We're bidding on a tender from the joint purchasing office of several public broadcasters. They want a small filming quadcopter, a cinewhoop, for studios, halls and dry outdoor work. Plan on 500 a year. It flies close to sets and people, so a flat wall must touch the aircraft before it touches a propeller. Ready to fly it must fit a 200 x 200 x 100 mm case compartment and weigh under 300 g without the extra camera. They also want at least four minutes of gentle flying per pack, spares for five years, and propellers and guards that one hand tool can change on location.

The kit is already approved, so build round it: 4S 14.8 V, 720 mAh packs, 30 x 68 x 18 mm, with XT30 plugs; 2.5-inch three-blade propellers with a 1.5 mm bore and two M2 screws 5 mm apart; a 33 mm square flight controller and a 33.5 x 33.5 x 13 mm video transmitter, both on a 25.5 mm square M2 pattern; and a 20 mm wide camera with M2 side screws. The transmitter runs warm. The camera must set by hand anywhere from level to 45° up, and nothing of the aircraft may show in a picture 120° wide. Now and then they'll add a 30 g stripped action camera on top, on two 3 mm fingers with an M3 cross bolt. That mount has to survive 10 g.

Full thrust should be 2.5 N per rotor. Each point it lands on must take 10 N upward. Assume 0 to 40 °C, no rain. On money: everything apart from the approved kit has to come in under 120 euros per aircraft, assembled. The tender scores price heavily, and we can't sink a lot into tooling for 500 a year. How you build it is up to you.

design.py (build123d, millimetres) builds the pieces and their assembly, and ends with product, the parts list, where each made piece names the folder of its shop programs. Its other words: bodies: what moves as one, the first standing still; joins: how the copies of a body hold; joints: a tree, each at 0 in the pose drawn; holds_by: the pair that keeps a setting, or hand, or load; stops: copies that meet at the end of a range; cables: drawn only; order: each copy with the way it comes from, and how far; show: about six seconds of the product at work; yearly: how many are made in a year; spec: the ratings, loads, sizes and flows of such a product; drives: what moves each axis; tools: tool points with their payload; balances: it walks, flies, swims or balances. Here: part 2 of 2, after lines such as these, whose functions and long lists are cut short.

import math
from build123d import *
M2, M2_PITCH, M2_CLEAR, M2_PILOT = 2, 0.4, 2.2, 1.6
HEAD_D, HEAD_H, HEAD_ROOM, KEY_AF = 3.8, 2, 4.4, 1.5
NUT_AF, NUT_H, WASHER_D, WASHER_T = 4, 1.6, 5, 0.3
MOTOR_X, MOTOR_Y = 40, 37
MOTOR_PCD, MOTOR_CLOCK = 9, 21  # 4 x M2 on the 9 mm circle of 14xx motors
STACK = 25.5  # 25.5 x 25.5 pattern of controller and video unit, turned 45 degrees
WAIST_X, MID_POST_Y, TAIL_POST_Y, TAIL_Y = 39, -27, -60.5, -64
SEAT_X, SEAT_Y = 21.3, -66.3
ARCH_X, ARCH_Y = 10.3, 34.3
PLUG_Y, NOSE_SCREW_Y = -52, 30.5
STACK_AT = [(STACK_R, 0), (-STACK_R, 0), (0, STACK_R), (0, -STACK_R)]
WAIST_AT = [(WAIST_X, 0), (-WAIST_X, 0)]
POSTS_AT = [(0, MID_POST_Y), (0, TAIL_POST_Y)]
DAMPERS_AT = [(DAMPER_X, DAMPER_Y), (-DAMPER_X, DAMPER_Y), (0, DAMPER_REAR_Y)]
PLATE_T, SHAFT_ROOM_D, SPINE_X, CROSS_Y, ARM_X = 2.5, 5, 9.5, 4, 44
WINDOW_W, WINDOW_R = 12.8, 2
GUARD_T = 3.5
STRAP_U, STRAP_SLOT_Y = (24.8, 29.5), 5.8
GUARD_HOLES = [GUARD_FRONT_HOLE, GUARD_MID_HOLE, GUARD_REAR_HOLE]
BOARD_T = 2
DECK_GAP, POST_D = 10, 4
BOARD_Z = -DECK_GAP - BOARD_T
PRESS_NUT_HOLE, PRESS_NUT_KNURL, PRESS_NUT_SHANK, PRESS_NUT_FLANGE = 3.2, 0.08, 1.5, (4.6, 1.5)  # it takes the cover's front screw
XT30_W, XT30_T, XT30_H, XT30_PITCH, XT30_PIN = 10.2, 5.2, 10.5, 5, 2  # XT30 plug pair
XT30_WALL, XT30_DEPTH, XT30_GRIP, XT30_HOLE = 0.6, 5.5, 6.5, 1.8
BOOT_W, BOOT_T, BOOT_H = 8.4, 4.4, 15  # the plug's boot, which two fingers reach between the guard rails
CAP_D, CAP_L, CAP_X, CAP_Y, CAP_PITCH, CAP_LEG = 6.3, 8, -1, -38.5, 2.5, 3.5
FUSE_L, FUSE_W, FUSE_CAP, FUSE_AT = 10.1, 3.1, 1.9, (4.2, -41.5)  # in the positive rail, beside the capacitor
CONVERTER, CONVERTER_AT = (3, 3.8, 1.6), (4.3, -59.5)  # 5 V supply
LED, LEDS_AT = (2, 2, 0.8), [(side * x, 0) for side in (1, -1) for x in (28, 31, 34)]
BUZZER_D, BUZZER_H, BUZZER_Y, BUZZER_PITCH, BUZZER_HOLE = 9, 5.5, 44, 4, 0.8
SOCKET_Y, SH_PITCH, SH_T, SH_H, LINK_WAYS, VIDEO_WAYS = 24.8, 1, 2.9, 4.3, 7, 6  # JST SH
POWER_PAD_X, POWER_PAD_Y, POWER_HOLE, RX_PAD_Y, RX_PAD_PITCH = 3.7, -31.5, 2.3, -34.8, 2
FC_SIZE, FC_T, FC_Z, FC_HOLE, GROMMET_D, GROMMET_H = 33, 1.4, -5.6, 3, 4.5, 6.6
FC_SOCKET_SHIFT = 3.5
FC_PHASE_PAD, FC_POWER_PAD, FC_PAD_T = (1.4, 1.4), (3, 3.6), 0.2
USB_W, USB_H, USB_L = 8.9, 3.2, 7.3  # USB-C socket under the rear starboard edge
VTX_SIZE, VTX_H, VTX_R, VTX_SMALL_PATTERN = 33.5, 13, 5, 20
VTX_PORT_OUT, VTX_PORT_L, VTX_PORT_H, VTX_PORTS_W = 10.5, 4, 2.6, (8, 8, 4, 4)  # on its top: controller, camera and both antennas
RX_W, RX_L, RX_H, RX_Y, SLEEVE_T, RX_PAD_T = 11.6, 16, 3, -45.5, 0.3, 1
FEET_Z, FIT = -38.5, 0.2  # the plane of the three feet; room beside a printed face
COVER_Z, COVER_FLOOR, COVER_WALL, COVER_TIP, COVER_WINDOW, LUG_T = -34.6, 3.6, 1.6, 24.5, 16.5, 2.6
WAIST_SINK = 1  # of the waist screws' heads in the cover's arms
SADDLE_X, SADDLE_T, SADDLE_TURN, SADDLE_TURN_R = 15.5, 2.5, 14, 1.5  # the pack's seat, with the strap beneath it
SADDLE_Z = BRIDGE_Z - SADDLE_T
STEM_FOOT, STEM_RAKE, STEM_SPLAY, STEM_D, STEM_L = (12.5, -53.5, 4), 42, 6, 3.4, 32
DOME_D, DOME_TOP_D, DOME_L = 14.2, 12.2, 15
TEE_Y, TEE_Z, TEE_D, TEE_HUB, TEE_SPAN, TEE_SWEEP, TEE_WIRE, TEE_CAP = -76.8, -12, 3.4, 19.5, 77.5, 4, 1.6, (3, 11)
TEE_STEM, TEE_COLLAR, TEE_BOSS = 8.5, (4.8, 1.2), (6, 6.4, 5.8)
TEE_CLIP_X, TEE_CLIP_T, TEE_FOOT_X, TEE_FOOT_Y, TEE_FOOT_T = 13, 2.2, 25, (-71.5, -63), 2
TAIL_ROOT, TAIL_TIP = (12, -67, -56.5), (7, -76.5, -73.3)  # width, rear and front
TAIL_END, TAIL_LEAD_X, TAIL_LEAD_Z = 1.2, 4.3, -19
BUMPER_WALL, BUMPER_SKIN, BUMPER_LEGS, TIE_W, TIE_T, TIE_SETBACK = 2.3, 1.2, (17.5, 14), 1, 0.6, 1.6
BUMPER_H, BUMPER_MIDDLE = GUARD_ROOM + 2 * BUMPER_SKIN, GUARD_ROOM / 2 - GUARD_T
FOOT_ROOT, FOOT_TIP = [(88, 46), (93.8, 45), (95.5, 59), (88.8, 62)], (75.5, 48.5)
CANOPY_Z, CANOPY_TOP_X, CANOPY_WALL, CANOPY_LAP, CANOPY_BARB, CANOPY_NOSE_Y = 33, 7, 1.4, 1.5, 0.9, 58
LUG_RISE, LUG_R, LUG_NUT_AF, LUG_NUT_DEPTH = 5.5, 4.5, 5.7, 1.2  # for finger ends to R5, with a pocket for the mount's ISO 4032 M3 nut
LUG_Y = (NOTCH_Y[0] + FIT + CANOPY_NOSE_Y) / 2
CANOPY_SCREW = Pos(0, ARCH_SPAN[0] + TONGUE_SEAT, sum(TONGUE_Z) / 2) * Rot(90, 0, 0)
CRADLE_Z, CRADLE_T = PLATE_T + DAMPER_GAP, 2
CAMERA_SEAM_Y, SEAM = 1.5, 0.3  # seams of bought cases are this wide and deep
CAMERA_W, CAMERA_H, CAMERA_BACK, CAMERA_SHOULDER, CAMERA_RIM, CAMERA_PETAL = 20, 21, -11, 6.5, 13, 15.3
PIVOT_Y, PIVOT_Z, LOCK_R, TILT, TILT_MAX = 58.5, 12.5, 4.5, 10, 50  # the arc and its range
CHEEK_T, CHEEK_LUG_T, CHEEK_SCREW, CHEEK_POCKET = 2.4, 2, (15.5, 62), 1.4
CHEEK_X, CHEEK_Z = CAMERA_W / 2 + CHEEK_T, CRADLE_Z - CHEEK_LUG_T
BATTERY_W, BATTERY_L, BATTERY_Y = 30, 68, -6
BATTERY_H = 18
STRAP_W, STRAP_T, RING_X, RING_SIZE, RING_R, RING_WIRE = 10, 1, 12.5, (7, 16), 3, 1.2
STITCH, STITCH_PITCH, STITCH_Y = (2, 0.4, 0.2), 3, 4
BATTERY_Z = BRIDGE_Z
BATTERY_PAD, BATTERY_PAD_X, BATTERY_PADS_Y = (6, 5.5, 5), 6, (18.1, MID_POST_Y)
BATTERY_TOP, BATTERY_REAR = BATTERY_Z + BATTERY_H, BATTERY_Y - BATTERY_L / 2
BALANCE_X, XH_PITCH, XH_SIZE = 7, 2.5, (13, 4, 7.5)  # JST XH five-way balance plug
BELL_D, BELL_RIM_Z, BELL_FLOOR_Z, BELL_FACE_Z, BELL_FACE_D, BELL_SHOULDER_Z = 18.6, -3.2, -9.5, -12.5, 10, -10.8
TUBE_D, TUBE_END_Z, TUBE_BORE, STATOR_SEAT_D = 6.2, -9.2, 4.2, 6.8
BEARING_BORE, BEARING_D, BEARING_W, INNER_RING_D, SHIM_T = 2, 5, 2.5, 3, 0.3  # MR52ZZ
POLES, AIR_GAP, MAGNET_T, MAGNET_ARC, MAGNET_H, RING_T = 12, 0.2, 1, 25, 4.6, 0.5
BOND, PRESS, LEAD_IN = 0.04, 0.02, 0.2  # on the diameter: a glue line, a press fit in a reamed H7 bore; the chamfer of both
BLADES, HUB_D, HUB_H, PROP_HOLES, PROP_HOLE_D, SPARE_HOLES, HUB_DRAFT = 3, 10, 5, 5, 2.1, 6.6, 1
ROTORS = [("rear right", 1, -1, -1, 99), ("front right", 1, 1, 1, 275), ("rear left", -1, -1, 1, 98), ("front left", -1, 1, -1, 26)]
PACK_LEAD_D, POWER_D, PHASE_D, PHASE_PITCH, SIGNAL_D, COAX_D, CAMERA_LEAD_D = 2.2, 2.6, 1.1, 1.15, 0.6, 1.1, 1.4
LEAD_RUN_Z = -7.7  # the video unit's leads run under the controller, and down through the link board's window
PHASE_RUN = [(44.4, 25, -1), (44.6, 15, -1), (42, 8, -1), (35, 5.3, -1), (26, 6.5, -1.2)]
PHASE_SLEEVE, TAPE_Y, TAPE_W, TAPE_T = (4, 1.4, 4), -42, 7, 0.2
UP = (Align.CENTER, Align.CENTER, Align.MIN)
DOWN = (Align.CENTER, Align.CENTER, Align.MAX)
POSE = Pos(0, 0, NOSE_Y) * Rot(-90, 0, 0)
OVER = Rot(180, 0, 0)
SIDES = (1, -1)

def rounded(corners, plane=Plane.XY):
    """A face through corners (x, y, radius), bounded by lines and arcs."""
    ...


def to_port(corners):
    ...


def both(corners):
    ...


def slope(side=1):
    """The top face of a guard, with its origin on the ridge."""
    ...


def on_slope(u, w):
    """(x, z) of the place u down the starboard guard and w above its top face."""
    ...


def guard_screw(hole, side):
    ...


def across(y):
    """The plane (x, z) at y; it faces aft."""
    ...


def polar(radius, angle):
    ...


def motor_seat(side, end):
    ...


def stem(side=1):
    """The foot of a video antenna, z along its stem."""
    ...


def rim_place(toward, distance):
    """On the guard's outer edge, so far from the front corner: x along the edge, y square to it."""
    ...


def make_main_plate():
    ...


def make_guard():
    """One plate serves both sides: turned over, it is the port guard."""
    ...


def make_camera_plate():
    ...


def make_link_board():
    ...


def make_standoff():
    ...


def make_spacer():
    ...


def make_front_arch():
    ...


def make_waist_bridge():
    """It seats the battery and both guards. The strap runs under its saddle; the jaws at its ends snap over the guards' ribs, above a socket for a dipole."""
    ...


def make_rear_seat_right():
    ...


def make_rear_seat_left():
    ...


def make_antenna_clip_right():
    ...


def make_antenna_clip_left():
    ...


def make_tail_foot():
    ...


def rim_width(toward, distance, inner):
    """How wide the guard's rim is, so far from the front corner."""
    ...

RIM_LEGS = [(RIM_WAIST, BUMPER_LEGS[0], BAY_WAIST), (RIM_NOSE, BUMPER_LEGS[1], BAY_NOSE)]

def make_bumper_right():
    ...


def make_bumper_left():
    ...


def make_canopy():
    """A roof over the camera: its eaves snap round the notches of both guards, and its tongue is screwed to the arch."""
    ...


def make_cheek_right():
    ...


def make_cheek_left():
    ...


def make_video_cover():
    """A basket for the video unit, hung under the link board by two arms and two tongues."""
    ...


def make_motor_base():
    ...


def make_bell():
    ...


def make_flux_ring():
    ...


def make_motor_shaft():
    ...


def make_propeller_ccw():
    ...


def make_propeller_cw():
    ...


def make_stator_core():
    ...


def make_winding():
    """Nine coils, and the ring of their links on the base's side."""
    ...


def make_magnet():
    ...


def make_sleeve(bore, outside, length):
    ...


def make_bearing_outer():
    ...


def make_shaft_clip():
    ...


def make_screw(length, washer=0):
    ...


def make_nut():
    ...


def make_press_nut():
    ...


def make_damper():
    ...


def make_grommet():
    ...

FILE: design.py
def make_controller():
    """All-in-one board, square to its own edges: processor, gyro, log and regulator above, 24 MOSFETs and their drivers below."""
    edge = FC_SIZE / 2
    with BuildPart() as board:
        with BuildSketch():
            RectangleRounded(FC_SIZE, FC_SIZE, 3)
            with GridLocations(STACK, STACK, 2, 2):
                Circle(FC_HOLE / 2, mode=Mode.SUBTRACT)
        extrude(amount=FC_T)
        for x, y, w, d, h, turn in [(-6.4, -6.4, 9.7, 4.4, 1.1, -45), (-0.5, -0.5, 7, 7, 1, -45), (6.3, 6.3, 3, 2.5, 0.9, -45), (8, -3, 5, 4, 0.8, 0),
                                    (-4, 7, 4, 4, 2, 0), (3, -9.5, 3.2, 1.6, 1.3, 0), (-10.5, 2, 2, 3.2, 1.3, 0), (3.2, 9, 2, 1.2, 1, 45)]:
            with Locations(Pos(x, y, FC_T) * Rot(0, 0, turn)):
                Box(w, d, h, align=UP)
        rows = (edge - 3.6, edge - 7.3)
        with PolarLocations(0, 3, -90, 270), Locations(*[(0, y) for y in rows]), GridLocations(3.7, 1, 3, 1):
            Box(3.2, 3.2, 0.9, align=DOWN)
        with Locations(*both([(6.5, -rows[0]), (6.5, -rows[1]), (1.9, -7.2)])):  # the fourth six lie round the USB socket
            Box(3.2, 3.2, 0.9, align=DOWN)
        with GridLocations(6.4, 6.4, 2, 2):
            Box(4, 4, 0.9, align=DOWN)
        for inset, mode in ((0, Mode.ADD), (0.6, Mode.SUBTRACT)):
            with BuildSketch(across(-edge)):
                with Locations((0, -USB_H / 2)):
                    RectangleRounded(USB_W - inset, USB_H - inset, 1.2)
            extrude(amount=inset - USB_L, mode=mode)
    with BuildPart() as controller:
        add(board.part)
        with Locations(*[Rot(0, 0, -45) * Pos(x, y, FC_T) * Rot(0, 0, 45) for x, y, _ in phase_pads()]):
            Box(*FC_PHASE_PAD, FC_PAD_T, align=UP)
        with Locations(*[Rot(0, 0, -45) * Pos(x, y, FC_T) * Rot(0, 0, side * 45) for side, (x, y, _) in zip(SIDES, power_pads())]):
            Box(*FC_POWER_PAD, FC_PAD_T, align=UP)
    return controller.part


def edge_place(side, end, along, out):
    """(x, y) at one side of the turned squares: out from the middle, along toward the waist."""
    return side * (out + along) / math.sqrt(2), end * (out - along) / math.sqrt(2)


def phase_pads():
    return [(*edge_place(side, end, 6.5 + 1.9 * k, FC_SIZE / 2 - 1.2), FC_Z + FC_T) for _, side, end, *_ in ROTORS for k in (-1, 0, 1)]


def power_pads():
    return [(*edge_place(side, -1, -7.5, FC_SIZE / 2 - 2), FC_Z + FC_T) for side in SIDES]


def make_sh_connector(ways):
    """JST SH socket with its plug in it; the wires leave along z."""
    with BuildPart() as connector:
        Box(ways * SH_PITCH + 2, SH_T, SH_H, align=UP)
        with Locations((0, 0, SH_H)):
            Box(ways * SH_PITCH + 1, SH_T - 1, 0.8, align=UP)
    return connector.part


def make_video_unit():
    """Square to its own sides, z from the face that lies on the cover."""
    half = VTX_SIZE / 2
    with BuildPart() as unit:
        with BuildSketch():
            RectangleRounded(VTX_SIZE, VTX_SIZE, VTX_R)
        extrude(amount=VTX_H)
        chamfer(unit.edges().filter_by(Plane.XY), 0.5)
        with PolarLocations(0, 4):  # cooling grooves round the middle pad
            with Locations((0, 11.5, 0), (0, 11.5, VTX_H)), GridLocations(2.6, 1, 6, 1):
                Box(1.3, 8.5, 2, mode=Mode.SUBTRACT)
        with BuildSketch(Plane.XZ.offset(half)):  # USB-C socket
            with Locations((3, VTX_H / 2)):
                SlotOverall(8.4, 2.6)
        extrude(amount=-5, mode=Mode.SUBTRACT)
        with GridLocations(STACK, STACK, 2, 2):
            Cylinder(M2 / 2, 5, align=UP, mode=Mode.SUBTRACT)
        for k, width in enumerate(VTX_PORTS_W):  # the sockets with their plugs, which face the middle
            with Locations(Rot(0, 0, 90 * k) * Pos(VTX_PORT_OUT + VTX_PORT_L / 2, 0, VTX_H - 1)):
                Box(VTX_PORT_L, width, VTX_PORT_H + 1, align=UP)
    return unit.part


def make_camera():
    """About its pivot, looking along +y."""
    with BuildPart() as camera:
        with BuildSketch(across(0)):
            RectangleRounded(CAMERA_W, CAMERA_H, 3)
        extrude(amount=-CAMERA_BACK)
        chamfer(camera.edges().group_by(Axis.Y)[0], 2.8)
        with BuildSketch(across(CAMERA_SHOULDER)):
            RectangleRounded(CAMERA_W, CAMERA_H - 8, 1.5)
        extrude(amount=CAMERA_SHOULDER)
        with BuildSketch(across(CAMERA_PETAL)):
            Circle(CAMERA_W / 2 - 0.1)
        extrude(amount=CAMERA_PETAL)
        with BuildSketch():  # the hood's petals stand above and below
            notch = [(4, CAMERA_PETAL), (6.5, CAMERA_RIM + 0.5), (CAMERA_W / 2, CAMERA_RIM - 0.5), (CAMERA_W / 2, CAMERA_PETAL)]
            add([rounded(notch), rounded(to_port(notch))])
        extrude(amount=CAMERA_H, both=True, mode=Mode.SUBTRACT)
        with BuildSketch(across(CAMERA_PETAL)):
            Circle(CAMERA_W / 2 - 1.4)
        extrude(amount=CAMERA_PETAL - CAMERA_RIM + 2, mode=Mode.SUBTRACT)
        with BuildSketch(across(CAMERA_SEAM_Y)):  # the seam between the case's halves
            Rectangle(CAMERA_H, CAMERA_H)
            Circle(CAMERA_W / 2 - 0.1 - SEAM, mode=Mode.SUBTRACT)
            Rectangle(CAMERA_W, CAMERA_H - 8, mode=Mode.SUBTRACT)
        extrude(amount=SEAM, mode=Mode.SUBTRACT)
        with BuildSketch(across(-4)):  # recesses for the screws at the rear corners
            with GridLocations(CAMERA_W, CAMERA_H, 2, 2):
                RectangleRounded(5, 5, 1.5)
        extrude(amount=-CAMERA_BACK, mode=Mode.SUBTRACT)
        for way in SIDES:
            with Locations((0, CAMERA_BACK + 2.5, way * CAMERA_H / 2)), GridLocations(2.6, 1, 5, 1):  # cooling slots
                Box(1.2, 5, 3, mode=Mode.SUBTRACT)
            with Locations((0, 2.3, way * CAMERA_W / 2)):  # case screws
                Cylinder(1.7, 1.6, mode=Mode.SUBTRACT)
                Cylinder(1.3, 1.6, align=DOWN if way > 0 else UP)
            with Locations(*[Pos(way * CAMERA_W / 2, y, 0) * Rot(0, way * 90, 0) for y in (0, LOCK_R)]):
                Cylinder(M2 / 2, 3.2, align=DOWN, mode=Mode.SUBTRACT)
    return camera.part


def make_lens():
    with BuildPart() as lens:
        with BuildSketch():
            add(rounded([(0, CAMERA_RIM - 2), (7.5, CAMERA_RIM - 2), (7.5, CAMERA_RIM - 1.4), (3.5, CAMERA_RIM, 15), (0, CAMERA_RIM)]))
        revolve(axis=Axis.Y)
    return lens.part


def make_video_antenna():
    top = STEM_L + DOME_L
    with BuildPart() as antenna:
        with BuildSketch(Plane.XZ):
            add(rounded([(0, 0), (STEM_D / 2, 0, 0.5), (STEM_D / 2, STEM_L - 1.5), (DOME_D / 2 - 1, STEM_L - 1, 1), (DOME_D / 2, STEM_L + 1.5, 1),
                         (DOME_TOP_D / 2, top, 1), (0, top)]))
        revolve(axis=Axis.Z)
        with BuildSketch(Plane.XY.offset(STEM_L + 2)):  # the seam between cap and base
            Circle(DOME_D)
            Circle(DOME_D / 2 - SEAM - 0.1, mode=Mode.SUBTRACT)
        extrude(amount=SEAM, mode=Mode.SUBTRACT)
        lean = math.degrees(math.atan2((DOME_D - DOME_TOP_D) / 2, DOME_L - 1.5))
        with PolarLocations(DOME_TOP_D / 2, 4), Locations(Pos(0, 0, top) * Rot(0, -lean, 0)):  # four flutes down the cap
            Box(2 * SEAM, 0.8, DOME_L - 4, align=DOWN, mode=Mode.SUBTRACT)
    return antenna.part


def make_tee_antenna():
    arm = Plane(Pos(TEE_HUB - 1, 0, 0) * Rot(0, 0, -TEE_SWEEP) * Location(Plane.YZ))
    length, (cap_d, cap_l) = TEE_SPAN - TEE_HUB + 1, TEE_CAP
    with BuildPart() as antenna:
        with BuildSketch():
            add(rounded([(0, 0), (TEE_HUB, 0), (TEE_HUB, TEE_D / 2, 0.5), (TEE_CLIP_X, TEE_D / 2), (TEE_CLIP_X, TEE_D / 2 + 0.4), (0, 2.7)]))
        revolve(axis=Axis.X)
        with BuildSketch(Plane.YZ.offset(TEE_CLIP_X)):  # the collars lie against the clips
            Circle(TEE_COLLAR[0] / 2)
        extrude(amount=-TEE_COLLAR[1])
        with BuildSketch(arm):
            Circle(TEE_WIRE / 2)
        extrude(amount=length - cap_l)
        with BuildSketch(arm.offset(length - cap_l)):
            Circle(cap_d / 2)
        extrude(amount=cap_l)
        fillet(antenna.edges().sort_by(Axis.X)[-1], cap_d / 2 - 0.2)
        mirror(about=Plane.YZ)
        with BuildSketch():
            add(rounded(both([(7, 0), (7, -1.2), (2.3, -2.6, 3), (1.6, -TEE_STEM, 0.8)])))
        extrude(amount=1.6, both=True)
        with BuildSketch(Plane.YZ):
            RectangleRounded(*TEE_BOSS[1:], 1.5)
        extrude(amount=TEE_BOSS[0] / 2, both=True)
    return antenna.part


def make_receiver():
    with BuildPart() as receiver:
        Box(RX_W, RX_L, 1, align=DOWN)
        for x, y, w, d, h in [(-1.5, -4, 5, 5, 1), (3.8, -5, 2, 3, 0.8), (0.5, 2.5, 4, 4, 1), (-4.3, 1, 1.6, 2.5, 0.8), (-3.5, 5.5, 2.6, 2.6, RX_H - 1), (3.8, -1, 2.6, 2.6, RX_H - 1)]:
            with Locations((x, y, -1)):
                Box(w, d, h, align=DOWN)
    return receiver.part


def make_band(width, height, wall, length, radius=0.0):
    """A closed band along y round a width by a height."""
    with BuildPart() as band:
        with BuildSketch(Plane.XZ):
            RectangleRounded(width + 2 * wall, height + 2 * wall, radius + wall)
            add(rounded(both([(width / 2, -height / 2, radius), (width / 2, height / 2, radius)])), mode=Mode.SUBTRACT)
        extrude(amount=length / 2, both=True)
    return band.part


def make_pad(width, length, thickness):
    with BuildPart() as pad:
        Box(width, length, thickness, align=DOWN)
    return pad.part


def xt30_outline(inset):
    x, y = XT30_W / 2 - inset, XT30_T / 2 - inset
    return rounded([(x, -y, 0.3), (x, y, 0.3), (-x, y, y * 0.7), (-x, -y, y * 0.7)])


def make_battery_socket():
    with BuildPart() as socket:
        extrude(xt30_outline(0), XT30_H)
        extrude(Pos(0, 0, XT30_H) * xt30_outline(XT30_WALL), -XT30_DEPTH, mode=Mode.SUBTRACT)
        with GridLocations(XT30_PITCH, 1, 2, 1):
            Cylinder(XT30_PIN / 2, XT30_H - 1, align=UP)
            Cylinder(XT30_HOLE / 2 - 0.1, BOARD_T + 0.5, align=DOWN)
    return socket.part


def make_battery_plug():
    with BuildPart() as plug:
        extrude(xt30_outline(0), XT30_GRIP)
        extrude(xt30_outline(XT30_WALL + 0.05), 0.2 - XT30_DEPTH)
        with GridLocations(XT30_PITCH, 1, 2, 1):
            Cylinder(XT30_PIN / 2, XT30_DEPTH, align=DOWN, mode=Mode.SUBTRACT)
        with Locations((0, XT30_T / 2, 2.5), (0, -XT30_T / 2, 2.5), (0, XT30_T / 2, 4), (0, -XT30_T / 2, 4)):
            Box(5, 0.6, 0.7, mode=Mode.SUBTRACT)
        with BuildSketch(Plane.XY.offset(XT30_GRIP)):
            SlotOverall(BOOT_W, BOOT_T)
        extrude(amount=BOOT_H)
    return plug.part


def make_capacitor():
    """It lies on the board, its legs bent down to their pads."""
    with BuildPart() as capacitor:
        with BuildSketch(Plane.XZ):
            with Locations((0, CAP_D / 2)):
                Circle(CAP_D / 2)
        extrude(amount=CAP_L)
        fillet(capacitor.edges().filter_by(GeomType.CIRCLE), 0.5)
        for side in SIDES:
            with BuildSketch(Plane.YZ.offset(side * CAP_PITCH / 2)):
                add(rounded([(0, 3.4), (0, 2.9), (1, 2.9), (CAP_LEG - 1.3, 0), (CAP_LEG + 0.7, 0), (CAP_LEG + 0.7, 0.5), (CAP_LEG - 1, 0.5), (1.3, 3.4)]))
            extrude(amount=0.25, both=True)
    return capacitor.part


def make_fuse():
    """A square body between two caps, which are soldered to the board."""
    with BuildPart() as fuse:
        with Locations((0, 0, FUSE_W / 2)):
            Box(FUSE_W - 0.3, FUSE_L - 1, FUSE_W - 0.3)
        with Locations((0, (FUSE_L - FUSE_CAP) / 2, 0), (0, (FUSE_CAP - FUSE_L) / 2, 0)):
            Box(FUSE_W, FUSE_CAP, FUSE_W, align=UP)
    return fuse.part


def make_buzzer():
    with BuildPart() as buzzer:
        Cylinder(BUZZER_D / 2, BUZZER_H, align=DOWN)
        fillet(buzzer.edges().sort_by(Axis.Z)[0], 0.4)
        with Locations((0, 0, -BUZZER_H)):
            Cylinder(0.7, 1, align=UP, mode=Mode.SUBTRACT)
        with GridLocations(BUZZER_PITCH, 1, 2, 1):
            Cylinder(BUZZER_HOLE / 2 - 0.1, BOARD_T + 0.5, align=UP)
    return buzzer.part


def make_battery():
    with BuildPart() as battery:
        Box(BATTERY_W, BATTERY_L, BATTERY_H, align=UP)
        fillet(battery.edges(), 1.5)
    return battery.part


def make_balance_plug():
    with BuildPart() as plug:
        Box(*XH_SIZE, align=UP)
        with GridLocations(XH_PITCH, 1, 5, 1):
            Box(1, 1, 4, align=UP, mode=Mode.SUBTRACT)
    return plug.part


def make_strap():
    """One loop under the bridge's saddle, through both guards' slots and over the battery; its end lies doubled on top."""
    u, x, z = STRAP_U[1], BATTERY_W / 2, BATTERY_TOP
    outside = [(SADDLE_TURN + 0.4 * STRAP_T, SADDLE_Z - STRAP_T, SADDLE_TURN_R + STRAP_T), (*on_slope(u + STRAP_T, -GUARD_T - FIT), STRAP_T),
               (*on_slope(u + STRAP_T, STRAP_T), STRAP_T), (x, z + 2 * STRAP_T, 3)]
    inside = [(SADDLE_TURN, SADDLE_Z, SADDLE_TURN_R), on_slope(u, -GUARD_T), on_slope(u, 0), (x, z)]
    with BuildPart() as strap:
        with BuildSketch(Plane.XZ):
            add(rounded(both(outside)))
            add(rounded(both(inside)), mode=Mode.SUBTRACT)
            with Locations((RING_X, z + 2 * STRAP_T + RING_WIRE / 2)):
                Circle(RING_WIRE / 2 + 0.8)
                Circle(RING_WIRE / 2 + 0.05, mode=Mode.SUBTRACT)
        extrude(amount=STRAP_W / 2, both=True)
        with Locations((-STITCH_PITCH / 2, 0, z + 2 * STRAP_T)), GridLocations(STITCH_PITCH, 2 * STITCH_Y, 8, 2):
            Box(*STITCH, align=DOWN, mode=Mode.SUBTRACT)
    return strap.part


def make_strap_ring():
    with BuildPart() as ring:
        with BuildSketch(mode=Mode.PRIVATE) as loop:
            RectangleRounded(*RING_SIZE, RING_R)
        with BuildSketch(Plane.XZ):
            with Locations((RING_SIZE[0] / 2, 0)):
                Circle(RING_WIRE / 2)
        sweep(path=loop.wire())
    return ring.part


def tie_size(leg):
    """Where a tie lies round rim and bumper, and how wide it is inside."""
    toward, distance, inner = leg
    width = rim_width(toward, distance - TIE_SETBACK, inner)
    middle = (width - math.copysign(BUMPER_WALL - TIE_T, width)) / 2
    return rim_place(toward, distance - TIE_SETBACK) * Pos(0, middle, BUMPER_MIDDLE) * Rot(0, 0, 90), abs(width) + BUMPER_WALL - TIE_T + 0.04


def make_tie(leg):
    return make_band(tie_size(leg)[1], BUMPER_H, TIE_T, TIE_W)


def tie_place(leg, side):
    place = tie_size(leg)[0]
    x, y, z = place.position
    return slope(side) * Pos(side * x, y, z) * Rot(0, 0, side * place.orientation.Z)


if __name__ == "__main__":
    seats = [POSE * motor_seat(side, end) for _, side, end, *_ in ROTORS]
    rotors = [POSE * Pos(side * MOTOR_X, end * MOTOR_Y, 0) * Rot(0, 0, angle) for _, side, end, _, angle in ROTORS]
    hubs = [rotor * Pos(0, 0, BELL_FACE_Z - HUB_H / 2) for rotor in rotors]
    bearings = [Pos(0, 0, -BEARING_W), Pos(0, 0, TUBE_END_Z)]
    tilted = POSE * Pos(0, PIVOT_Y, PIVOT_Z) * Rot(TILT, 0, 0)
    deck = POSE * Pos(0, 0, -DECK_GAP)
    rx_z = BOARD_Z - RX_PAD_T - SLEEVE_T
    screw = {length: make_screw(length) for length in (5, 6, 7, 8, 10, 11, 20)}
    washer_screw = make_screw(8, WASHER_T)
    guard, standoff, spacer, nut, damper, grommet = make_guard(), make_standoff(), make_spacer(), make_nut(), make_damper(), make_grommet()
    base, bell, flux_ring, shaft, magnet = make_motor_base(), make_bell(), make_flux_ring(), make_motor_shaft(), make_magnet()
    core, winding, outer_ring, shaft_clip = make_stator_core(), make_winding(), make_bearing_outer(), make_shaft_clip()
    inner_ring, shim = make_sleeve(BEARING_BORE, INNER_RING_D, BEARING_W), make_sleeve(BEARING_BORE + BOND, INNER_RING_D, SHIM_T)
    cw, ccw, antenna = make_propeller_cw(), make_propeller_ccw(), make_video_antenna()
    side_tie, front_tie, link_socket = make_tie(RIM_LEGS[0]), make_tie(RIM_LEGS[1]), make_sh_connector(LINK_WAYS)
    lead_sleeve, battery_pad, led = make_band(*PHASE_SLEEVE[:2], TAPE_T, PHASE_SLEEVE[2], 0.5), make_pad(*BATTERY_PAD), make_pad(*LED)
    rail_w = SPINE_X - WINDOW_W / 2
    tape = make_band(rail_w, PLATE_T + COAX_D + FIT, TAPE_T, TAPE_W)
    fc_socket = [POSE * Pos(*edge_place(side, 1, -FC_SOCKET_SHIFT, FC_SIZE / 2 - SH_H - 0.8), FC_Z + FC_T + SH_T / 2) * Rot(0, 0, -side * 45) * Rot(-90, 0, 0) for side in SIDES]

    assembly = Compound(children=[
        POSE * make_main_plate(),  # Main plate-1
        POSE * slope(1) * Pos(0, 0, -GUARD_T) * guard,  # Guard-1
        POSE * slope(-1) * Rot(0, 180, 0) * guard,  # Guard-2
        POSE * make_front_arch(),  # Front arch-1
        POSE * make_waist_bridge(),  # Waist bridge-1
        POSE * make_rear_seat_right(),  # Rear seat right-1
        POSE * make_rear_seat_left(),  # Rear seat left-1
        POSE * make_antenna_clip_right(),  # Antenna clip right-1
        POSE * make_antenna_clip_left(),  # Antenna clip left-1
        POSE * make_tail_foot(),  # Tail foot-1
        POSE * slope(1) * make_bumper_right(),  # Bumper right-1
        POSE * slope(-1) * make_bumper_left(),  # Bumper left-1
        *[POSE * tie_place(RIM_LEGS[0], side) * side_tie for side in SIDES],  # Side tie
        *[POSE * tie_place(RIM_LEGS[1], side) * front_tie for side in SIDES],  # Front tie
        POSE * make_canopy(),  # Canopy-1
        POSE * Pos(0, 0, BOARD_Z) * make_link_board(),  # Link board-1
        *[deck * Pos(x, y, 0) * standoff for x, y in POSTS_AT],  # Standoff
        *[deck * Pos(x, y, 0) * spacer for x, y in WAIST_AT],  # Spacer
        deck * Pos(0, PLUG_Y, 0) * make_battery_socket(),  # Battery socket-1
        deck * Pos(CAP_X, CAP_Y, 0) * make_capacitor(),  # Capacitor-1
        deck * Pos(*FUSE_AT, 0) * make_fuse(),  # Main fuse-1
        deck * Pos(*CONVERTER_AT, 0) * OVER * make_pad(*CONVERTER),  # Converter-1
        *[deck * Pos(x, y, 0) * OVER * led for x, y in LEDS_AT],  # LED
        deck * Pos(0, SOCKET_Y, 0) * link_socket,  # Link socket-1
        POSE * Pos(0, BUZZER_Y, BOARD_Z) * make_buzzer(),  # Buzzer-1
        POSE * Pos(0, RX_Y + 2, BOARD_Z) * make_pad(RX_W - 1, RX_L - 6, RX_PAD_T),  # Receiver pad-1
        POSE * Pos(0, RX_Y, rx_z) * make_receiver(),  # Receiver-1
        POSE * Pos(0, RX_Y, rx_z - RX_H / 2) * make_band(RX_W, RX_H, SLEEVE_T, RX_L),  # Receiver sleeve-1
        POSE * Pos(0, TEE_Y, TEE_Z) * make_tee_antenna(),  # Control antenna-1
        POSE * Pos(0, 0, FC_Z) * Rot(0, 0, 45) * make_controller(),  # Controller-1
        fc_socket[0] * make_sh_connector(VIDEO_WAYS),  # Controller video socket-1
        fc_socket[1] * link_socket,  # Controller link socket-1
        *[POSE * Pos(x, y, 0) * grommet for x, y in STACK_AT],  # Grommet
        POSE * make_video_cover(),  # Video cover-1
        POSE * Pos(0, 0, COVER_Z + COVER_FLOOR) * Rot(0, 0, 45) * make_video_unit(),  # Video unit-1
        *[POSE * stem(side) * antenna for side in SIDES],  # Video antenna
        *[POSE * Pos(side * (SPINE_X - rail_w / 2), TAPE_Y, (PLATE_T - COAX_D - FIT) / 2) * tape for side in SIDES],  # Lead tape
        *[POSE * Pos(x, y, 0) * damper for x, y in DAMPERS_AT],  # Damper
        POSE * Pos(0, 0, CRADLE_Z) * make_camera_plate(),  # Camera plate-1
        POSE * make_cheek_right(),  # Cheek right-1
        POSE * make_cheek_left(),  # Cheek left-1
        tilted * make_camera(),  # Camera-1
        tilted * make_lens(),  # Lens-1
        POSE * Pos(0, BATTERY_Y, BATTERY_Z) * make_battery(),  # Battery-1
        *[POSE * Pos(side * BATTERY_PAD_X, y, PLATE_T) * OVER * battery_pad for y in BATTERY_PADS_Y for side in SIDES],  # Battery pad
        deck * Pos(0, PLUG_Y, XT30_H) * make_battery_plug(),  # Battery plug-1
        POSE * Pos(BALANCE_X, BATTERY_REAR - XH_SIZE[1] / 2, BATTERY_Z + 2) * make_balance_plug(),  # Balance plug-1
        POSE * make_strap(),  # Strap-1
        POSE * Pos(RING_X + RING_SIZE[0] / 2, 0, BATTERY_TOP + 2 * STRAP_T + RING_WIRE / 2) * make_strap_ring(),  # Strap ring-1
        *[POSE * Pos(side * PHASE_RUN[0][0], end * (PHASE_RUN[0][1] - 2), PHASE_RUN[0][2]) * lead_sleeve for _, side, end, *_ in ROTORS],  # Lead sleeve
        *[seat * base for seat in seats],  # Motor base
        *[seat * core for seat in seats],  # Stator core
        *[seat * winding for seat in seats],  # Winding
        *[seat * place * outer_ring for seat in seats for place in bearings],  # Bearing outer ring
        *[rotor * place * inner_ring for rotor in rotors for place in bearings],  # Bearing inner ring
        *[rotor * shaft for rotor in rotors],  # Motor shaft
        *[rotor * bell for rotor in rotors],  # Bell
        *[rotor * flux_ring for rotor in rotors],  # Flux ring
        *[rotor * Rot(0, 0, 360 / POLES * k) * magnet for rotor in rotors for k in range(POLES)],  # Magnet
        *[rotor * Pos(0, 0, z) * shim for rotor in rotors for z in (0, BELL_FLOOR_Z)],  # Shim
        *[rotor * Pos(0, 0, SHIM_T) * shaft_clip for rotor in rotors],  # Shaft clip
        *[hub * cw for hub, rotor in zip(hubs, ROTORS) if rotor[3] < 0],  # Propeller CW
        *[hub * ccw for hub, rotor in zip(hubs, ROTORS) if rotor[3] > 0],  # Propeller CCW
        *[hub * Pos(0, way * PROP_HOLES / 2, -HUB_H / 2) * OVER * screw[7] for hub in hubs for way in SIDES],  # Propeller screw
        *[seat * Pos(*polar(MOTOR_PCD / 2, 90 * k), PLATE_T) * screw[5] for seat in seats for k in range(4)],  # Motor screw
        *[tilted * Pos(side * CHEEK_X, y, 0) * Rot(0, side * 90, 0) * screw[5] for side in SIDES for y in (0, LOCK_R)],  # Camera screw
        *[POSE * Pos(x, y, PLATE_T) * screw[11] for x, y in STACK_AT],  # Controller screw
        *[POSE * Pos(x, y, -GROMMET_H) * OVER * nut for x, y in STACK_AT],  # Nut
        *[POSE * Pos(x, y, CHEEK_Z) * OVER * nut for x, y in both([CHEEK_SCREW])],  # Nut
        deck * Pos(0, NOSE_SCREW_Y, 0) * make_press_nut(),  # Press nut-1
        *[POSE * Pos(x, y, CRADLE_Z + CRADLE_T) * screw[6] for x, y in both([CHEEK_SCREW])],  # Cheek screw
        *[POSE * Pos(x, y, PLATE_T) * screw[6] for x, y in POSTS_AT],  # Standoff screw
        *[POSE * Pos(x, y, COVER_Z + HEAD_H) * OVER * screw[5] for x, y in STACK_AT],  # Video screw
        *[POSE * Pos(x, y, BOARD_Z - LUG_T) * OVER * screw[7] for x, y in (*POSTS_AT, (0, NOSE_SCREW_Y))],  # Deck screw
        *[POSE * Pos(x, y, BOARD_Z - LUG_T + WAIST_SINK) * OVER * screw[20] for x, y in WAIST_AT],  # Waist screw
        *[POSE * Pos(x, y, 0) * OVER * screw[8] for x, y in both([(ARCH_X, ARCH_Y)])],  # Arch screw
        *[POSE * Pos(x, y, -TEE_FOOT_T) * OVER * screw[10] for x, y in both([(SEAT_X, SEAT_Y)])],  # Seat screw
        *[POSE * guard_screw(hole, side) * washer_screw for side in SIDES for hole in GUARD_HOLES],  # Guard screw
        POSE * CANOPY_SCREW * screw[10],  # Canopy screw-1
    ])


def at(*point):
    return [round(v, 3) for v in (POSE * Pos(*point)).position]


def way(*direction):
    return [round(v, 4) for v in Vector(at(*Vector(*direction).normalized() * 100)) / 100 - Vector(at(0, 0, 0)) / 100]


def copies(name, *numbers):
    return [f"{name}-{n}" for n in numbers]


def put(names, direction=None, travel=20):
    step = {"put": [names] if isinstance(names, str) else names}
    return {**step, "from": way(*direction), "travel": travel} if direction else step


def tapped(start, end):
    return {"male": False, "d": M2, "pitch": M2_PITCH, "from": list(start), "to": list(end)}


def machine_screw(length):
    """Every screw that goes into metal has a dry locking patch; a liquid would crack the propellers."""
    return {"bought": f"ISO4762 M2x{length} with thread lock patch", "finish": "blackened steel"}

def odd_screw(length):
    """The same screw in a length between those of the standard, as the model trade sells it."""
    return {"bought": f"socket cap screw M2 x {length} with thread lock patch", "finish": "blackened steel", "material": "bolt steel 23MnB4",
            "threads": [{"male": True, "d": M2, "pitch": M2_PITCH, "from": [0, 0, 0], "to": [0, 0, -length]}]}


def forming_screw(length, extra=""):
    return {"bought": f"thread-forming socket cap screw for plastics M2 x {length}{extra}", "finish": "blackened steel", "material": "bolt steel 23MnB4",
            "threads": [{"male": True, "d": M2, "pitch": -M2_PITCH, "from": [0, 0, 0], "to": [0, 0, -length]}]}


def carbon(folder):
    return {"folder": folder, "material": "phenolic laminate", "finish": "#2b2b2d plastic"}


def printed(folder, material="PETG"):
    return {"folder": folder, "material": material, "finish": "#1c1c1e plastic"}


def bought(name, finish, material, grams, **more):
    return {"bought": name, "finish": finish, "material": material, "grams": grams, **more}


def lead(d, finish, points, start, end, first="frame"):
    """A cable through points, leaving along start and arriving along end."""
    ways = [start, *(Vector(*b) - Vector(*a) for a, b in zip(points, points[2:])), end]
    return {"d": d, "finish": finish, "through": [["frame" if k else first, at(*p), way(*w)] for k, (p, w) in enumerate(zip(points, ways))]}


def phase_leads():
    pads, leads = iter(phase_pads()), []
    out = MOTOR_CLOCK - 90 + 3
    for _, side, end, *_ in ROTORS:
        for k in (-1, 0, 1):
            coil = [(MOTOR_X + x, MOTOR_Y + y, z) for r, z, turn in ((5.4, -3.3, 12), (8.6, -1.5, 7.7)) for x, y in [polar(r, out + turn * k)]]
            run = [Vector(*p) for p in (coil[1], *PHASE_RUN, (15, 8, 0))]
            sideways = [Vector(a.Y - b.Y, b.X - a.X, 0).normalized() * (k * PHASE_PITCH) for a, b in zip(run, run[2:])]
            points = [(side * x, end * y, z) for x, y, z in (*coil, *(p + s for p, s in zip(run[1:], sideways)))]
            x, y, z = next(pads)
            x0, y0 = polar(1, out)
            leads.append(lead(PHASE_D, "black rubber", [*points, (x, y, z + FC_PAD_T + PHASE_D / 2)], (side * x0, end * y0, 0.9), (-side, -end * 0.3, -0.1)))
    return leads


def power_leads():
    top, pole = -DECK_GAP + XT30_H + XT30_GRIP + BOOT_H, (BOOT_W - BOOT_T) / 2
    red = [(-BATTERY_W / 2, -27, 11), (-16.8, -35, 12.5), (-14.5, -44, 19.5), (-10, -53, 29.5), (-2, -55.5, 32), (pole, PLUG_Y, top)]
    leads = [lead(PACK_LEAD_D, "red rubber", red, (-1, -1, 0), (0, 0, -1)),
             lead(PACK_LEAD_D, "black rubber", [(-4, BATTERY_REAR + 1, BATTERY_TOP - 1), (-3, -45.5, 29.5), (-pole, PLUG_Y, top)], (0, -0.3, 1), (0, 0, -1))]
    for side, finish, (x, y, z) in zip(SIDES, ("red rubber", "black rubber"), power_pads()):
        points = [(side * POWER_PAD_X, POWER_PAD_Y, -DECK_GAP), (side * 4.4, -24, -2.8), (x, y, z + FC_PAD_T + POWER_D / 2)]
        leads.append(lead(POWER_D, finish, points, (0, 0.1, 1), (0, 1, 0)))
    for k, colour in enumerate(("black", "blue", "yellow", "white", "red")):
        x = BALANCE_X + (k - 2) * XH_PITCH
        leads.append(lead(0.9, colour + " rubber", [(x, BATTERY_REAR - XH_SIZE[1] / 2, BATTERY_Z + 2 + XH_SIZE[2]), (x, BATTERY_REAR, BATTERY_TOP - 3)], (0, -0.2, 1), (0, 1, 0.8)))
    return leads


def to_video_unit(side, end, along, window_along):
    """The last points of a lead: down through the link board's window, and outward into its socket on the video unit."""
    port_z = COVER_Z + COVER_FLOOR + VTX_H + VTX_PORT_H / 2
    return [(*edge_place(side, end, window_along, 5.5), BOARD_Z), (*edge_place(side, end, along, VTX_PORT_OUT), port_z)]


def signal_leads():
    colours, leads = ("black", "red", "white", "yellow", "blue", "green", "violet", "orange"), []
    mouth, height = FC_SIZE / 2, FC_Z + FC_T + SH_T / 2
    for k, colour in enumerate(colours[:VIDEO_WAYS]):
        pin = (k - (VIDEO_WAYS - 1) / 2) * SH_PITCH
        turn = [(*edge_place(1, 1, pin - FC_SOCKET_SHIFT, out), z) for out, z in ((mouth, height), (mouth + 2.4, (height + LEAD_RUN_Z) / 2), (mouth - 0.5, LEAD_RUN_Z))]
        points = [*turn, (*edge_place(1, 1, pin - 1, 10), LEAD_RUN_Z), *to_video_unit(1, 1, pin, pin)]
        leads.append(lead(SIGNAL_D, colour + " rubber", points, (1, 1, 0), (1, 1, 0)))
    for k, colour in enumerate((colours[0], *colours[2:])):
        pin = (k - (LINK_WAYS - 1) / 2) * SH_PITCH
        points = [(*edge_place(-1, 1, -FC_SOCKET_SHIFT - pin, mouth), height), (-10 + 0.8 * pin, 19.5 + 0.3 * pin, -2.2), (pin - 3.2, SOCKET_Y - 1.6 - 0.55 * pin, -1.4),
                  (pin, SOCKET_Y, -DECK_GAP + SH_H + 0.8)]
        leads.append(lead(SIGNAL_D, colour + " rubber", points, (-1, 1, 0), (0, 0, -1)))
    for k, colour in enumerate(colours[:4]):
        x = (k - 1.5) * RX_PAD_PITCH
        leads.append(lead(SIGNAL_D, colour + " rubber", [(x, RX_Y + RX_L / 2, BOARD_Z - 2.2), (x, RX_PAD_Y, BOARD_Z)], (0, 1, 0), (0, 0, 1)))
    return leads


def coaxial_leads():
    leads, under = [], -COAX_D / 2 - FIT / 2
    for side in SIDES:
        foot, axis = stem(side).position, Plane(stem(side)).z_dir
        points = [tuple(foot), (side * 10.4, -50, -0.5), (side * 8.2, TAPE_Y - 3.5, under), (side * 8, TAPE_Y, under), (side * 8, TAPE_Y + 4, under - 0.1),
                  (side * 8.3, -29, -4.5), (side * 7, -19.5, LEAD_RUN_Z), (side * 3, -11.5, LEAD_RUN_Z), *to_video_unit(side, -1, 0, -3)]
        leads.append(lead(COAX_D, "black rubber", points, tuple(-axis), (side, -1, 0)))
    tilt = Pos(0, PIVOT_Y, PIVOT_Z) * Rot(TILT, 0, 0)
    bow = [(-9, 42, -5), (-11.5, 35, -6.5), (-7, 27, -6.5)]  # slack for the full tilt and for the dampers, beside the link board's nose
    points = [tuple((tilt * Pos(-3, CAMERA_BACK, -5)).position), *bow, (-6.5, 17, LEAD_RUN_Z), (-4.5, 10, LEAD_RUN_Z), *to_video_unit(-1, 1, 0, -1)]
    leads.append(lead(CAMERA_LEAD_D, "#3a3a3c rubber", points, (0, -1, -0.5), (-1, 1, 0), "camera"))
    points = [(0, TEE_Y - TEE_STEM, TEE_Z), (-1, TEE_Y - TEE_STEM - 4.5, TEE_Z - 4), (1, TEE_Y - TEE_STEM, TEE_Z - 7.5),
              *((TAIL_LEAD_X, y, TAIL_LEAD_Z) for y in (-75, -70, -65, TAIL_POST_Y)), (3.5, RX_Y - RX_L / 2, BOARD_Z - 3.6)]
    leads.append(lead(COAX_D, "black rubber", points, (0, -1, 0), (0, 1, 0.3)))
    return leads


MOTORS = range(1, len(ROTORS) + 1)
PROPELLERS = ["Propeller CW-1", "Propeller CCW-1", "Propeller CCW-2", "Propeller CW-2"]
MOTOR_UNIT, BEARING_UNIT = "1404 frameless outrunner motor kit, 9N12P, 4500 rpm/V, 14.8 V, 10 A peak", "ball bearing MR52ZZ 2 x 5 x 2.5"
CONTROLLER_UNIT, CAMERA_UNIT = "25.5 mm flight controller with four 40 A speed controllers, 14.8 V", "digital FPV camera, 1/1.3 inch sensor, 20 mm wide"
BATTERY_UNIT = "lithium polymer battery pack 4S 14.8 V 720 mAh 80C"
BATTERY_PADS = copies("Battery pad", 1, 2, 3, 4)
ABOVE, BELOW = (0, 0, 1), (0, 0, -1)
KV, VOLTS, RATED_AMPS, PEAK_AMPS, THRUST = 4500, 14.8, 6, 10, 2.5
FEET = {"Bumper right-1": FOOT_TIP, "Bumper left-1": to_port([FOOT_TIP])[0], "Tail foot-1": (0, sum(TAIL_TIP[1:]) / 2)}
TORQUE_PER_AMP = 60 / (2 * math.pi * KV)


def pair(name, k):
    return copies(name, 2 * k - 1, 2 * k)


def magnets(k):
    return copies("Magnet", *range(POLES * (k - 1) + 1, POLES * k + 1))


def rotor_body(k):
    return [f"Bell-{k}", f"Motor shaft-{k}", f"Flux ring-{k}", f"Shaft clip-{k}", PROPELLERS[k - 1], *magnets(k),
            *pair("Bearing inner ring", k), *pair("Shim", k), *pair("Propeller screw", k)]


def motor_joins(k):
    return [[f"Stator core-{k}", f"Motor base-{k}", "glue"], [f"Motor shaft-{k}", f"Bell-{k}", "press"], [f"Flux ring-{k}", f"Bell-{k}", "glue"],
            [f"Shaft clip-{k}", f"Motor shaft-{k}", "snap"], *([ring, f"Motor base-{k}", "glue"] for ring in pair("Bearing outer ring", k)),
            # The inner rings are a snug push fit, kept in place by their balls, the shims and the clip
            *([ring, f"Motor shaft-{k}", "press"] for ring in pair("Bearing inner ring", k)),
            *([magnet, f"Flux ring-{k}", "glue"] for magnet in magnets(k))]


def motor_steps(k):
    outer, inner, shims = pair("Bearing outer ring", k), pair("Bearing inner ring", k), pair("Shim", k)
    # Once its glue has set, each rotor is spun up and balanced to G6.3 with putty inside the bell's floor
    bell = [put(f"Bell-{k}"), put(f"Motor shaft-{k}", ABOVE), put(f"Flux ring-{k}", ABOVE), put(magnets(k), ABOVE), put(shims[1], ABOVE)]
    motor = [put(f"Motor base-{k}"), put([outer[0], inner[0]], ABOVE), put([outer[1], inner[1]], BELOW), put([f"Stator core-{k}", f"Winding-{k}"], BELOW),
             put(f"@bell {k}", BELOW), put(shims[0], ABOVE), put(f"Shaft clip-{k}", (*polar(-1, ROTORS[k - 1][4]), 0), 12)]
    return [{"group": f"bell {k}", "steps": bell}, {"group": f"motor {k}", "steps": motor}, put(f"@motor {k}", BELOW),
            put(copies("Motor screw", *range(4 * k - 3, 4 * k + 1)), ABOVE), {"put": [f"Lead sleeve-{k}"], "in_place": "threaded"}]


def guard_steps(k, side, hand):
    normal = tuple(Plane(slope(side)).z_dir)
    outward = tuple((slope(side) * Pos(side, 0.6, 0)).position - slope(side).position)
    guard = [put(f"Guard-{k}"), put(f"Bumper {hand}-1", outward, 30), {"put": [f"Side tie-{k}", f"Front tie-{k}"], "in_place": "tied"}]
    return [{"group": f"guard {k}", "steps": guard}, put(f"@guard {k}", normal, 40), put(copies("Guard screw", 3 * k - 2, 3 * k - 1, 3 * k), normal)]


def clip_step(side, hand):
    sweep = Vector(*polar(TEE_SPAN, -TEE_SWEEP), 0)
    first = Vector(side * (TEE_HUB - TEE_CLIP_X + 0.5), 0, 0)
    return {"put": [f"Antenna clip {hand}-1"], "path": [[v * move.length for v in way(*move)] for move in (first, Vector(side * sweep.X, sweep.Y, 0))]}


ORDER = [
    put("Main plate-1"),
    *(step for k in MOTORS for step in motor_steps(k)),
    put(copies("Damper", 1, 2, 3), ABOVE),
    {"group": "controller", "steps": [put(["Controller-1", "Controller video socket-1", "Controller link socket-1"]), put(copies("Grommet", 1, 2, 3, 4), ABOVE)]},
    put("@controller", BELOW), put(copies("Controller screw", 1, 2, 3, 4), ABOVE), put(copies("Nut", 1, 2, 3, 4), BELOW),
    put(copies("Standoff", 1, 2), BELOW), put(copies("Standoff screw", 1, 2), ABOVE),
    {"group": "cradle", "steps": [put("Camera plate-1"), put(["Cheek right-1", "Cheek left-1"], BELOW), put(copies("Cheek screw", 1, 2), ABOVE),
                                  put(copies("Nut", 5, 6), BELOW)]},
    put("@cradle", ABOVE, 30),
    put("Front arch-1", ABOVE, 30), put(copies("Arch screw", 1, 2), BELOW),
    put("Waist bridge-1", ABOVE),
    {"group": "deck", "steps": [put("Link board-1"), put("Press nut-1", ABOVE), put(["Battery socket-1", "Capacitor-1", "Link socket-1"], ABOVE),
                                put(["Main fuse-1", "Converter-1", *copies("LED", *range(1, 7))], ABOVE),
                                put(["Buzzer-1", "Receiver pad-1"], BELOW)]},
    put(copies("Spacer", 1, 2), BELOW), put("@deck", BELOW, 30), put("Tail foot-1", BELOW), put("Deck screw-2", BELOW, 30),
    # The leads of controller, camera and video antennas come down through the board's window, and are plugged in before the cover goes up, while their other ends are free
    {"group": "video", "steps": [put("Video cover-1"), put("Video unit-1", ABOVE, 30), put(copies("Video screw", 1, 2, 3, 4), BELOW)]},
    put("@video", BELOW, 30), put([*copies("Deck screw", 1, 3), *copies("Waist screw", 1, 2)], BELOW, 30),
    # The camera, now on its lead, goes up between the cheeks
    put(["Camera-1", "Lens-1"], (0, *polar(1, TILT - 90)), 40), put(copies("Camera screw", 1, 2), (1, 0, 0)), put(copies("Camera screw", 3, 4), (-1, 0, 0)),
    put(["Rear seat right-1", "Rear seat left-1"], ABOVE),
    {"group": "aerial", "steps": [put("Control antenna-1"), clip_step(1, "right"), clip_step(-1, "left")]},
    put("@aerial", (0, -1, 0), 30), put(copies("Seat screw", 1, 2), BELOW),
    # The aerial's lead is plugged onto the bare receiver; then the sleeve is shrunk over both, and the lead goes into the tail foot's groove
    {"group": "receiver", "steps": [put("Receiver-1"), put("Receiver sleeve-1", (0, 1, 0), 25)]}, put("@receiver", BELOW, 30),
    *(step for k, side, hand in ((1, 1, "right"), (2, -1, "left")) for step in guard_steps(k, side, hand)),
    *(put(f"Video antenna-{k}", tuple(Plane(stem(side)).z_dir), 30) for k, side in enumerate(SIDES, 1)),
    {"put": copies("Lead tape", 1, 2), "in_place": "wound"},
    put("Canopy-1", ABOVE), put("Canopy screw-1", (0, -1, 0)),
    put(PROPELLERS, BELOW, 30), put(copies("Propeller screw", *range(1, 9)), BELOW),
    put(BATTERY_PADS, ABOVE, 30), put(["Battery-1", "Balance plug-1"], ABOVE, 40), {"put": ["Strap-1", "Strap ring-1"], "in_place": "threaded"}, put("Battery plug-1", ABOVE),
]

product = {
    "name": "2.5-inch cinewhoop camera quadcopter with carbon guards",
    "yearly": 500,
    "pieces": {
        "Main plate": carbon("main_plate"), "Guard": carbon("guard"), "Camera plate": carbon("camera_plate"),
        "Link board": {"folder": "link_board", "material": "FR4", "finish": "black plastic"},
        "Front arch": printed("front_arch"), "Waist bridge": printed("waist_bridge"), "Tail foot": printed("tail_foot"),
        "Canopy": printed("canopy"), "Video cover": printed("video_cover", "ABS"),  # the video unit runs too warm for PETG
        **{f"{name} {hand}": printed(f"{name.lower().replace(' ', '_')}_{hand}") for name in ("Rear seat", "Antenna clip", "Bumper", "Cheek") for hand in ("right", "left")},
        "Standoff": {"folder": "standoff", "material": "aluminium 7075-T6", "finish": "#26262a anodised aluminium"},
        "Spacer": {"folder": "spacer", "material": "aluminium 7075-T6", "finish": "#26262a anodised aluminium"},
        "Motor base": {"folder": "motor_base", "material": "aluminium 7075-T6", "finish": "#26262a anodised aluminium"},
        "Bell": {"folder": "bell", "material": "aluminium 7075-T6", "finish": "#5aa7c7 anodised aluminium"},
        "Flux ring": {"folder": "flux_ring", "material": "free-cutting steel 11SMnPb30", "finish": "nickel"},
        "Motor shaft": {"folder": "motor_shaft", "material": "stainless steel 420", "finish": "stainless steel"},
        "Propeller CW": bought("three-blade propeller 63 mm, T-mount 1.5 mm, clockwise", "clear", "PC", 1.3),
        "Propeller CCW": bought("three-blade propeller 63 mm, T-mount 1.5 mm, counter-clockwise", "clear", "PC", 1.3),
        "Stator core": bought(MOTOR_UNIT, "#3f7a4c paint", "electrical steel M270-35A", 2),
        "Winding": bought(MOTOR_UNIT, "copper", "copper", 1.3),
        "Magnet": bought(MOTOR_UNIT, "nickel", "steel", 0.11),
        "Bearing outer ring": bought(BEARING_UNIT, "steel", "bearing steel 100Cr6", 0.13),
        "Bearing inner ring": bought(BEARING_UNIT, "steel", "bearing steel 100Cr6", 0.07),
        "Shim": bought("shim washer 2 x 3 x 0.3", "brass", "brass C260", 0.01),
        "Shaft clip": {"bought": "DIN6799 1.5", "finish": "steel"},
        "Controller": bought(CONTROLLER_UNIT, "#22252b plastic", "FR4", 8.2),
        "Controller video socket": bought(CONTROLLER_UNIT, "#e8e4d8 plastic", "PA6", 0.2),
        "Controller link socket": bought(CONTROLLER_UNIT, "#e8e4d8 plastic", "PA6", 0.2),
        "Grommet": bought("silicone grommet M2 for a 3 mm hole", "black rubber", "silicone", 0.07),
        "Damper": bought("silicone damping ball 6.4 mm", "black rubber", "silicone", 0.2),
        "Video unit": bought("digital video transmitter 33.5 x 33.5 x 13, 7.4 to 26.4 V", "#38393c paint", "aluminium", 15.6,
                             threads=[tapped((x * STACK / 2, y * STACK / 2, 0), (x * STACK / 2, y * STACK / 2, 5)) for x in SIDES for y in SIDES]),
        "Camera": bought(CAMERA_UNIT, "#303033 paint", "aluminium", 15,
                         threads=[tapped((side * CAMERA_W / 2, y, 0), (side * (CAMERA_W / 2 - 3.2), y, 0)) for side in SIDES for y in (0, LOCK_R)]),
        "Lens": bought(CAMERA_UNIT, "#10141f plastic", "glass", 1.4),
        "Video antenna": bought("5.8 GHz video antenna with coaxial lead", "#35373c plastic", "ABS", 2.1),
        "Control antenna": bought("900 MHz T antenna with coaxial lead", "#202022 plastic", "PVC", 3),
        "Receiver": bought("900 MHz radio control receiver, 5 V", "#4b5058 plastic", "FR4", 0.7),
        "Receiver sleeve": bought("clear heat-shrink sleeve", "clear", "PVC", 0.15),
        "Receiver pad": bought("double-sided foam tape 1 mm", "black foam", "foam", 0.03),
        "Battery socket": bought("XT30 board connector, male, 30 A", "black plastic", "PA6", 0.9),
        "Battery plug": bought("XT30 cable connector, female, 30 A, with boot", "#e0b020 plastic", "PA6", 1.2),
        "Capacitor": bought("polymer capacitor 220 uF 25 V, 6.3 x 8", "aluminium", "aluminium", 0.5),
        "Main fuse": bought("surface-mount fuse 40 A, 10.1 x 3.1 x 3.1", "#e8e4d8 plastic", "glass", 0.3),
        "Converter": bought("step-down converter module 5 V 1 A, 36 V input, 3.8 x 3 x 1.6", "black plastic", "FR4", 0.06),
        "LED": bought("addressable LED 2 x 2, 5 V", "#f2f2ea plastic", "PC", 0.01),
        "Link socket": bought("JST SH seven-way socket and plug", "#e8e4d8 plastic", "PA6", 0.2),
        "Buzzer": bought("active buzzer 9 mm, 5 V 30 mA", "black plastic", "PBT-GF30", 0.7),
        "Battery": bought(BATTERY_UNIT, "#8d9096 plastic", "lithium polymer", 66),
        "Battery pad": bought("self-adhesive anti-slip silicone pad 5 mm", "black rubber", "silicone", 0.19),
        "Balance plug": bought(BATTERY_UNIT, "#e8e4d8 plastic", "PA6", 0.3),
        "Strap": bought("hook and loop battery strap 10 mm", "#26282c fabric", "fabric", 1.5),
        "Strap ring": bought("hook and loop battery strap 10 mm", "chrome", "steel", 0.35),
        "Side tie": bought("nylon lacing tape 1 mm", "black plastic", "PA6", 0.03, flexible=True),
        "Front tie": bought("nylon lacing tape 1 mm", "black plastic", "PA6", 0.03, flexible=True),
        "Lead sleeve": bought("heat-shrink sleeve 3 mm", "black rubber", "PVC", 0.02),
        "Lead tape": bought("cloth tape 7 mm", "black fabric", "fabric", 0.03),
        "Nut": {"bought": "ISO4032 M2", "finish": "steel"},
        "Press nut": bought("knurled press nut M2 for boards", "steel", "steel", 0.2, threads=[tapped((0, 0, -PRESS_NUT_SHANK), (0, 0, PRESS_NUT_FLANGE[1]))]),
        "Motor screw": machine_screw(5), "Camera screw": machine_screw(5), "Cheek screw": machine_screw(6), "Standoff screw": machine_screw(6),
        "Video screw": machine_screw(5), "Propeller screw": odd_screw(7), "Deck screw": odd_screw(7), "Controller screw": odd_screw(11),
        "Guard screw": forming_screw(8, " with captive washer"), "Arch screw": forming_screw(8), "Seat screw": forming_screw(10), "Waist screw": forming_screw(20),
        "Canopy screw": forming_screw(10),
    },
    # The camera's cradle floats about 1 mm on its dampers, and the controller on its grommets, with 1.2 of room; both count as frame
    "bodies": {"frame": ["Main plate-1"], "camera": ["Camera-1", "Lens-1", *copies("Camera screw", 1, 2, 3, 4)],
               **{f"{rotor[0]} rotor": rotor_body(k) for k, rotor in zip(MOTORS, ROTORS)}},
    "joins": [
        *(join for k in MOTORS for join in motor_joins(k)),
        *([name, "Link board-1", "solder"] for name in ("Battery socket-1", "Capacitor-1", "Link socket-1", "Buzzer-1", "Main fuse-1", "Converter-1",
                                                        *copies("LED", *range(1, 7)))),
        ["Press nut-1", "Link board-1", "press"], ["Receiver pad-1", "Link board-1", "glue"], ["Receiver sleeve-1", "Receiver pad-1", "glue"],
        ["Receiver sleeve-1", "Receiver-1", "crimp"],  # shrunk on by heat
        *([damper, plate, "snap"] for damper in copies("Damper", 1, 2, 3) for plate in ("Main plate-1", "Camera plate-1")),
        *([grommet, "Controller-1", "snap"] for grommet in copies("Grommet", 1, 2, 3, 4)),
        *(join for k, hand in ((1, "right"), (2, "left")) for join in (
            ["Canopy-1", f"Guard-{k}", "snap"], ["Waist bridge-1", f"Guard-{k}", "snap"],
            [f"Video antenna-{k}", f"Rear seat {hand}-1", "press"], ["Control antenna-1", f"Antenna clip {hand}-1", "press"],  # slit eyes that spring round the stems
            [f"Lead tape-{k}", "Main plate-1", "glue"],
            *([f"{tie} tie-{k}", held, "tie"] for tie in ("Side", "Front") for held in (f"Bumper {hand}-1", f"Guard-{k}")))),
        ["Battery plug-1", "Battery socket-1", "press"],  # held by its spring contacts and pulled by hand
        *([pad, "Main plate-1", "glue"] for pad in BATTERY_PADS),
        *(["Strap-1", held, "tie"] for held in ("Battery-1", "Waist bridge-1", "Guard-1", "Guard-2")),  # drawn through its ring and closed by hook and loop
    ],
    "joints": [
        *({"name": name, "type": "hinge", "on": "frame", "moves": f"{name} rotor", "at": at(side * MOTOR_X, end * MOTOR_Y, TUBE_END_Z / 2), "axis": way(0, 0, spin)}
          for name, side, end, spin, _ in ROTORS),
        {"name": "camera tilt", "type": "hinge", "on": "frame", "moves": "camera", "at": at(0, PIVOT_Y, PIVOT_Z), "axis": way(1, 0, 0),
         "range": [-TILT, TILT_MAX - TILT], "holds_by": ["Camera screw-1", "Cheek right-1"]},
    ],
    "stops": [{"joint": "camera tilt", "at": end, "between": ["Camera screw-2", "Cheek right-1"]} for end in (-TILT, TILT_MAX - TILT)],
    # Hover takes about 4 mN m a rotor, and full throttle 18 for seconds; the propeller's wash cools the open motor. The speed is that without load.
    "drives": [{"joint": rotor[0], "by": [f"Stator core-{k}", magnets(k)[0]], "rated": round(RATED_AMPS * TORQUE_PER_AMP, 4),
                "peak": round(PEAK_AMPS * TORQUE_PER_AMP, 4), "speed": round(KV * VOLTS * 6), "brake": False} for k, rotor in zip(MOTORS, ROTORS)],
    "tools": [{"on": "Canopy-1", "at": at(0, LUG_Y, CANOPY_Z + LUG_RISE), "payload_kg": 0.03}],  # a stripped action camera
    "balances": True,
    # Battery rail, 14.8 V (16.8 V full), 40 A peak: pack > XT30 > link board with its 40 A fuse and capacitor > 16 AWG pair > controller.
    #   The XT30 bears the 8 A of a hover for good; full throttle on all four motors is a burst of seconds, as the pack would last one minute.
    #   The controller's four 40 A speed controllers each feed one motor (10 A peak) by three 24 AWG leads, brake it and read its speed by back EMF.
    #   The six-wire lead gives the video unit battery voltage (1 A), ground and serial data; the camera and both video antennas hang on it by coaxial leads.
    # 5 V rail, 0.5 A, from the link board's step-down converter, behind a resettable fuse that isn't modelled yet: receiver (four wires), buzzer, six LEDs and the spare serial port.
    #   The seven-wire lead carries ground, buzzer, LED data, and TX and RX of both the receiver and the spare port. Gyro, current sensor and their 3.3 V rail lie on the controller.
    # The fuse carries the bursts and opens on a dead short. Low voltage has no cut-off, which would drop the aircraft: the controller warns of it.
    #   The controller also limits the current to 24 A after 3 seconds of full throttle.
    # Stop: the transmitter's arming switch or a lost link stops all four drives; pulling the XT30 plug isolates the pack.
    "cables": [*phase_leads(), *power_leads(), *signal_leads(), *coaxial_leads()],
    "order": ORDER,
    "show": [
        {"move": {"camera tilt": TILT_MAX - TILT}, "seconds": 0.8},
        {"move": {"camera tilt": 15}, "seconds": 0.6},
        {"move": {rotor[0]: 360 for rotor in ROTORS}, "seconds": 1.2, "steady": True},
        {"move": {rotor[0]: 2520 for rotor in ROTORS}, "seconds": 2.4, "steady": True},
        {"move": {**{rotor[0]: 2880 for rotor in ROTORS}, "camera tilt": 0}, "seconds": 1},
    ],
    "spec": {"grams": 245, "volts": VOLTS,
             # Full thrust on each rotor; a landing at 10 g on the three feet; the payload at 10 g
             "loads": [*({"on": f"Bell-{k}", "newtons": THRUST, "way": way(*ABOVE)} for k in MOTORS),
                       *({"on": foot, "newtons": 10, "way": way(*ABOVE), "at": at(x, y, FEET_Z + 1)} for foot, (x, y) in FEET.items()),
                       {"on": "Canopy-1", "newtons": 3, "way": way(*ABOVE)}]},
}
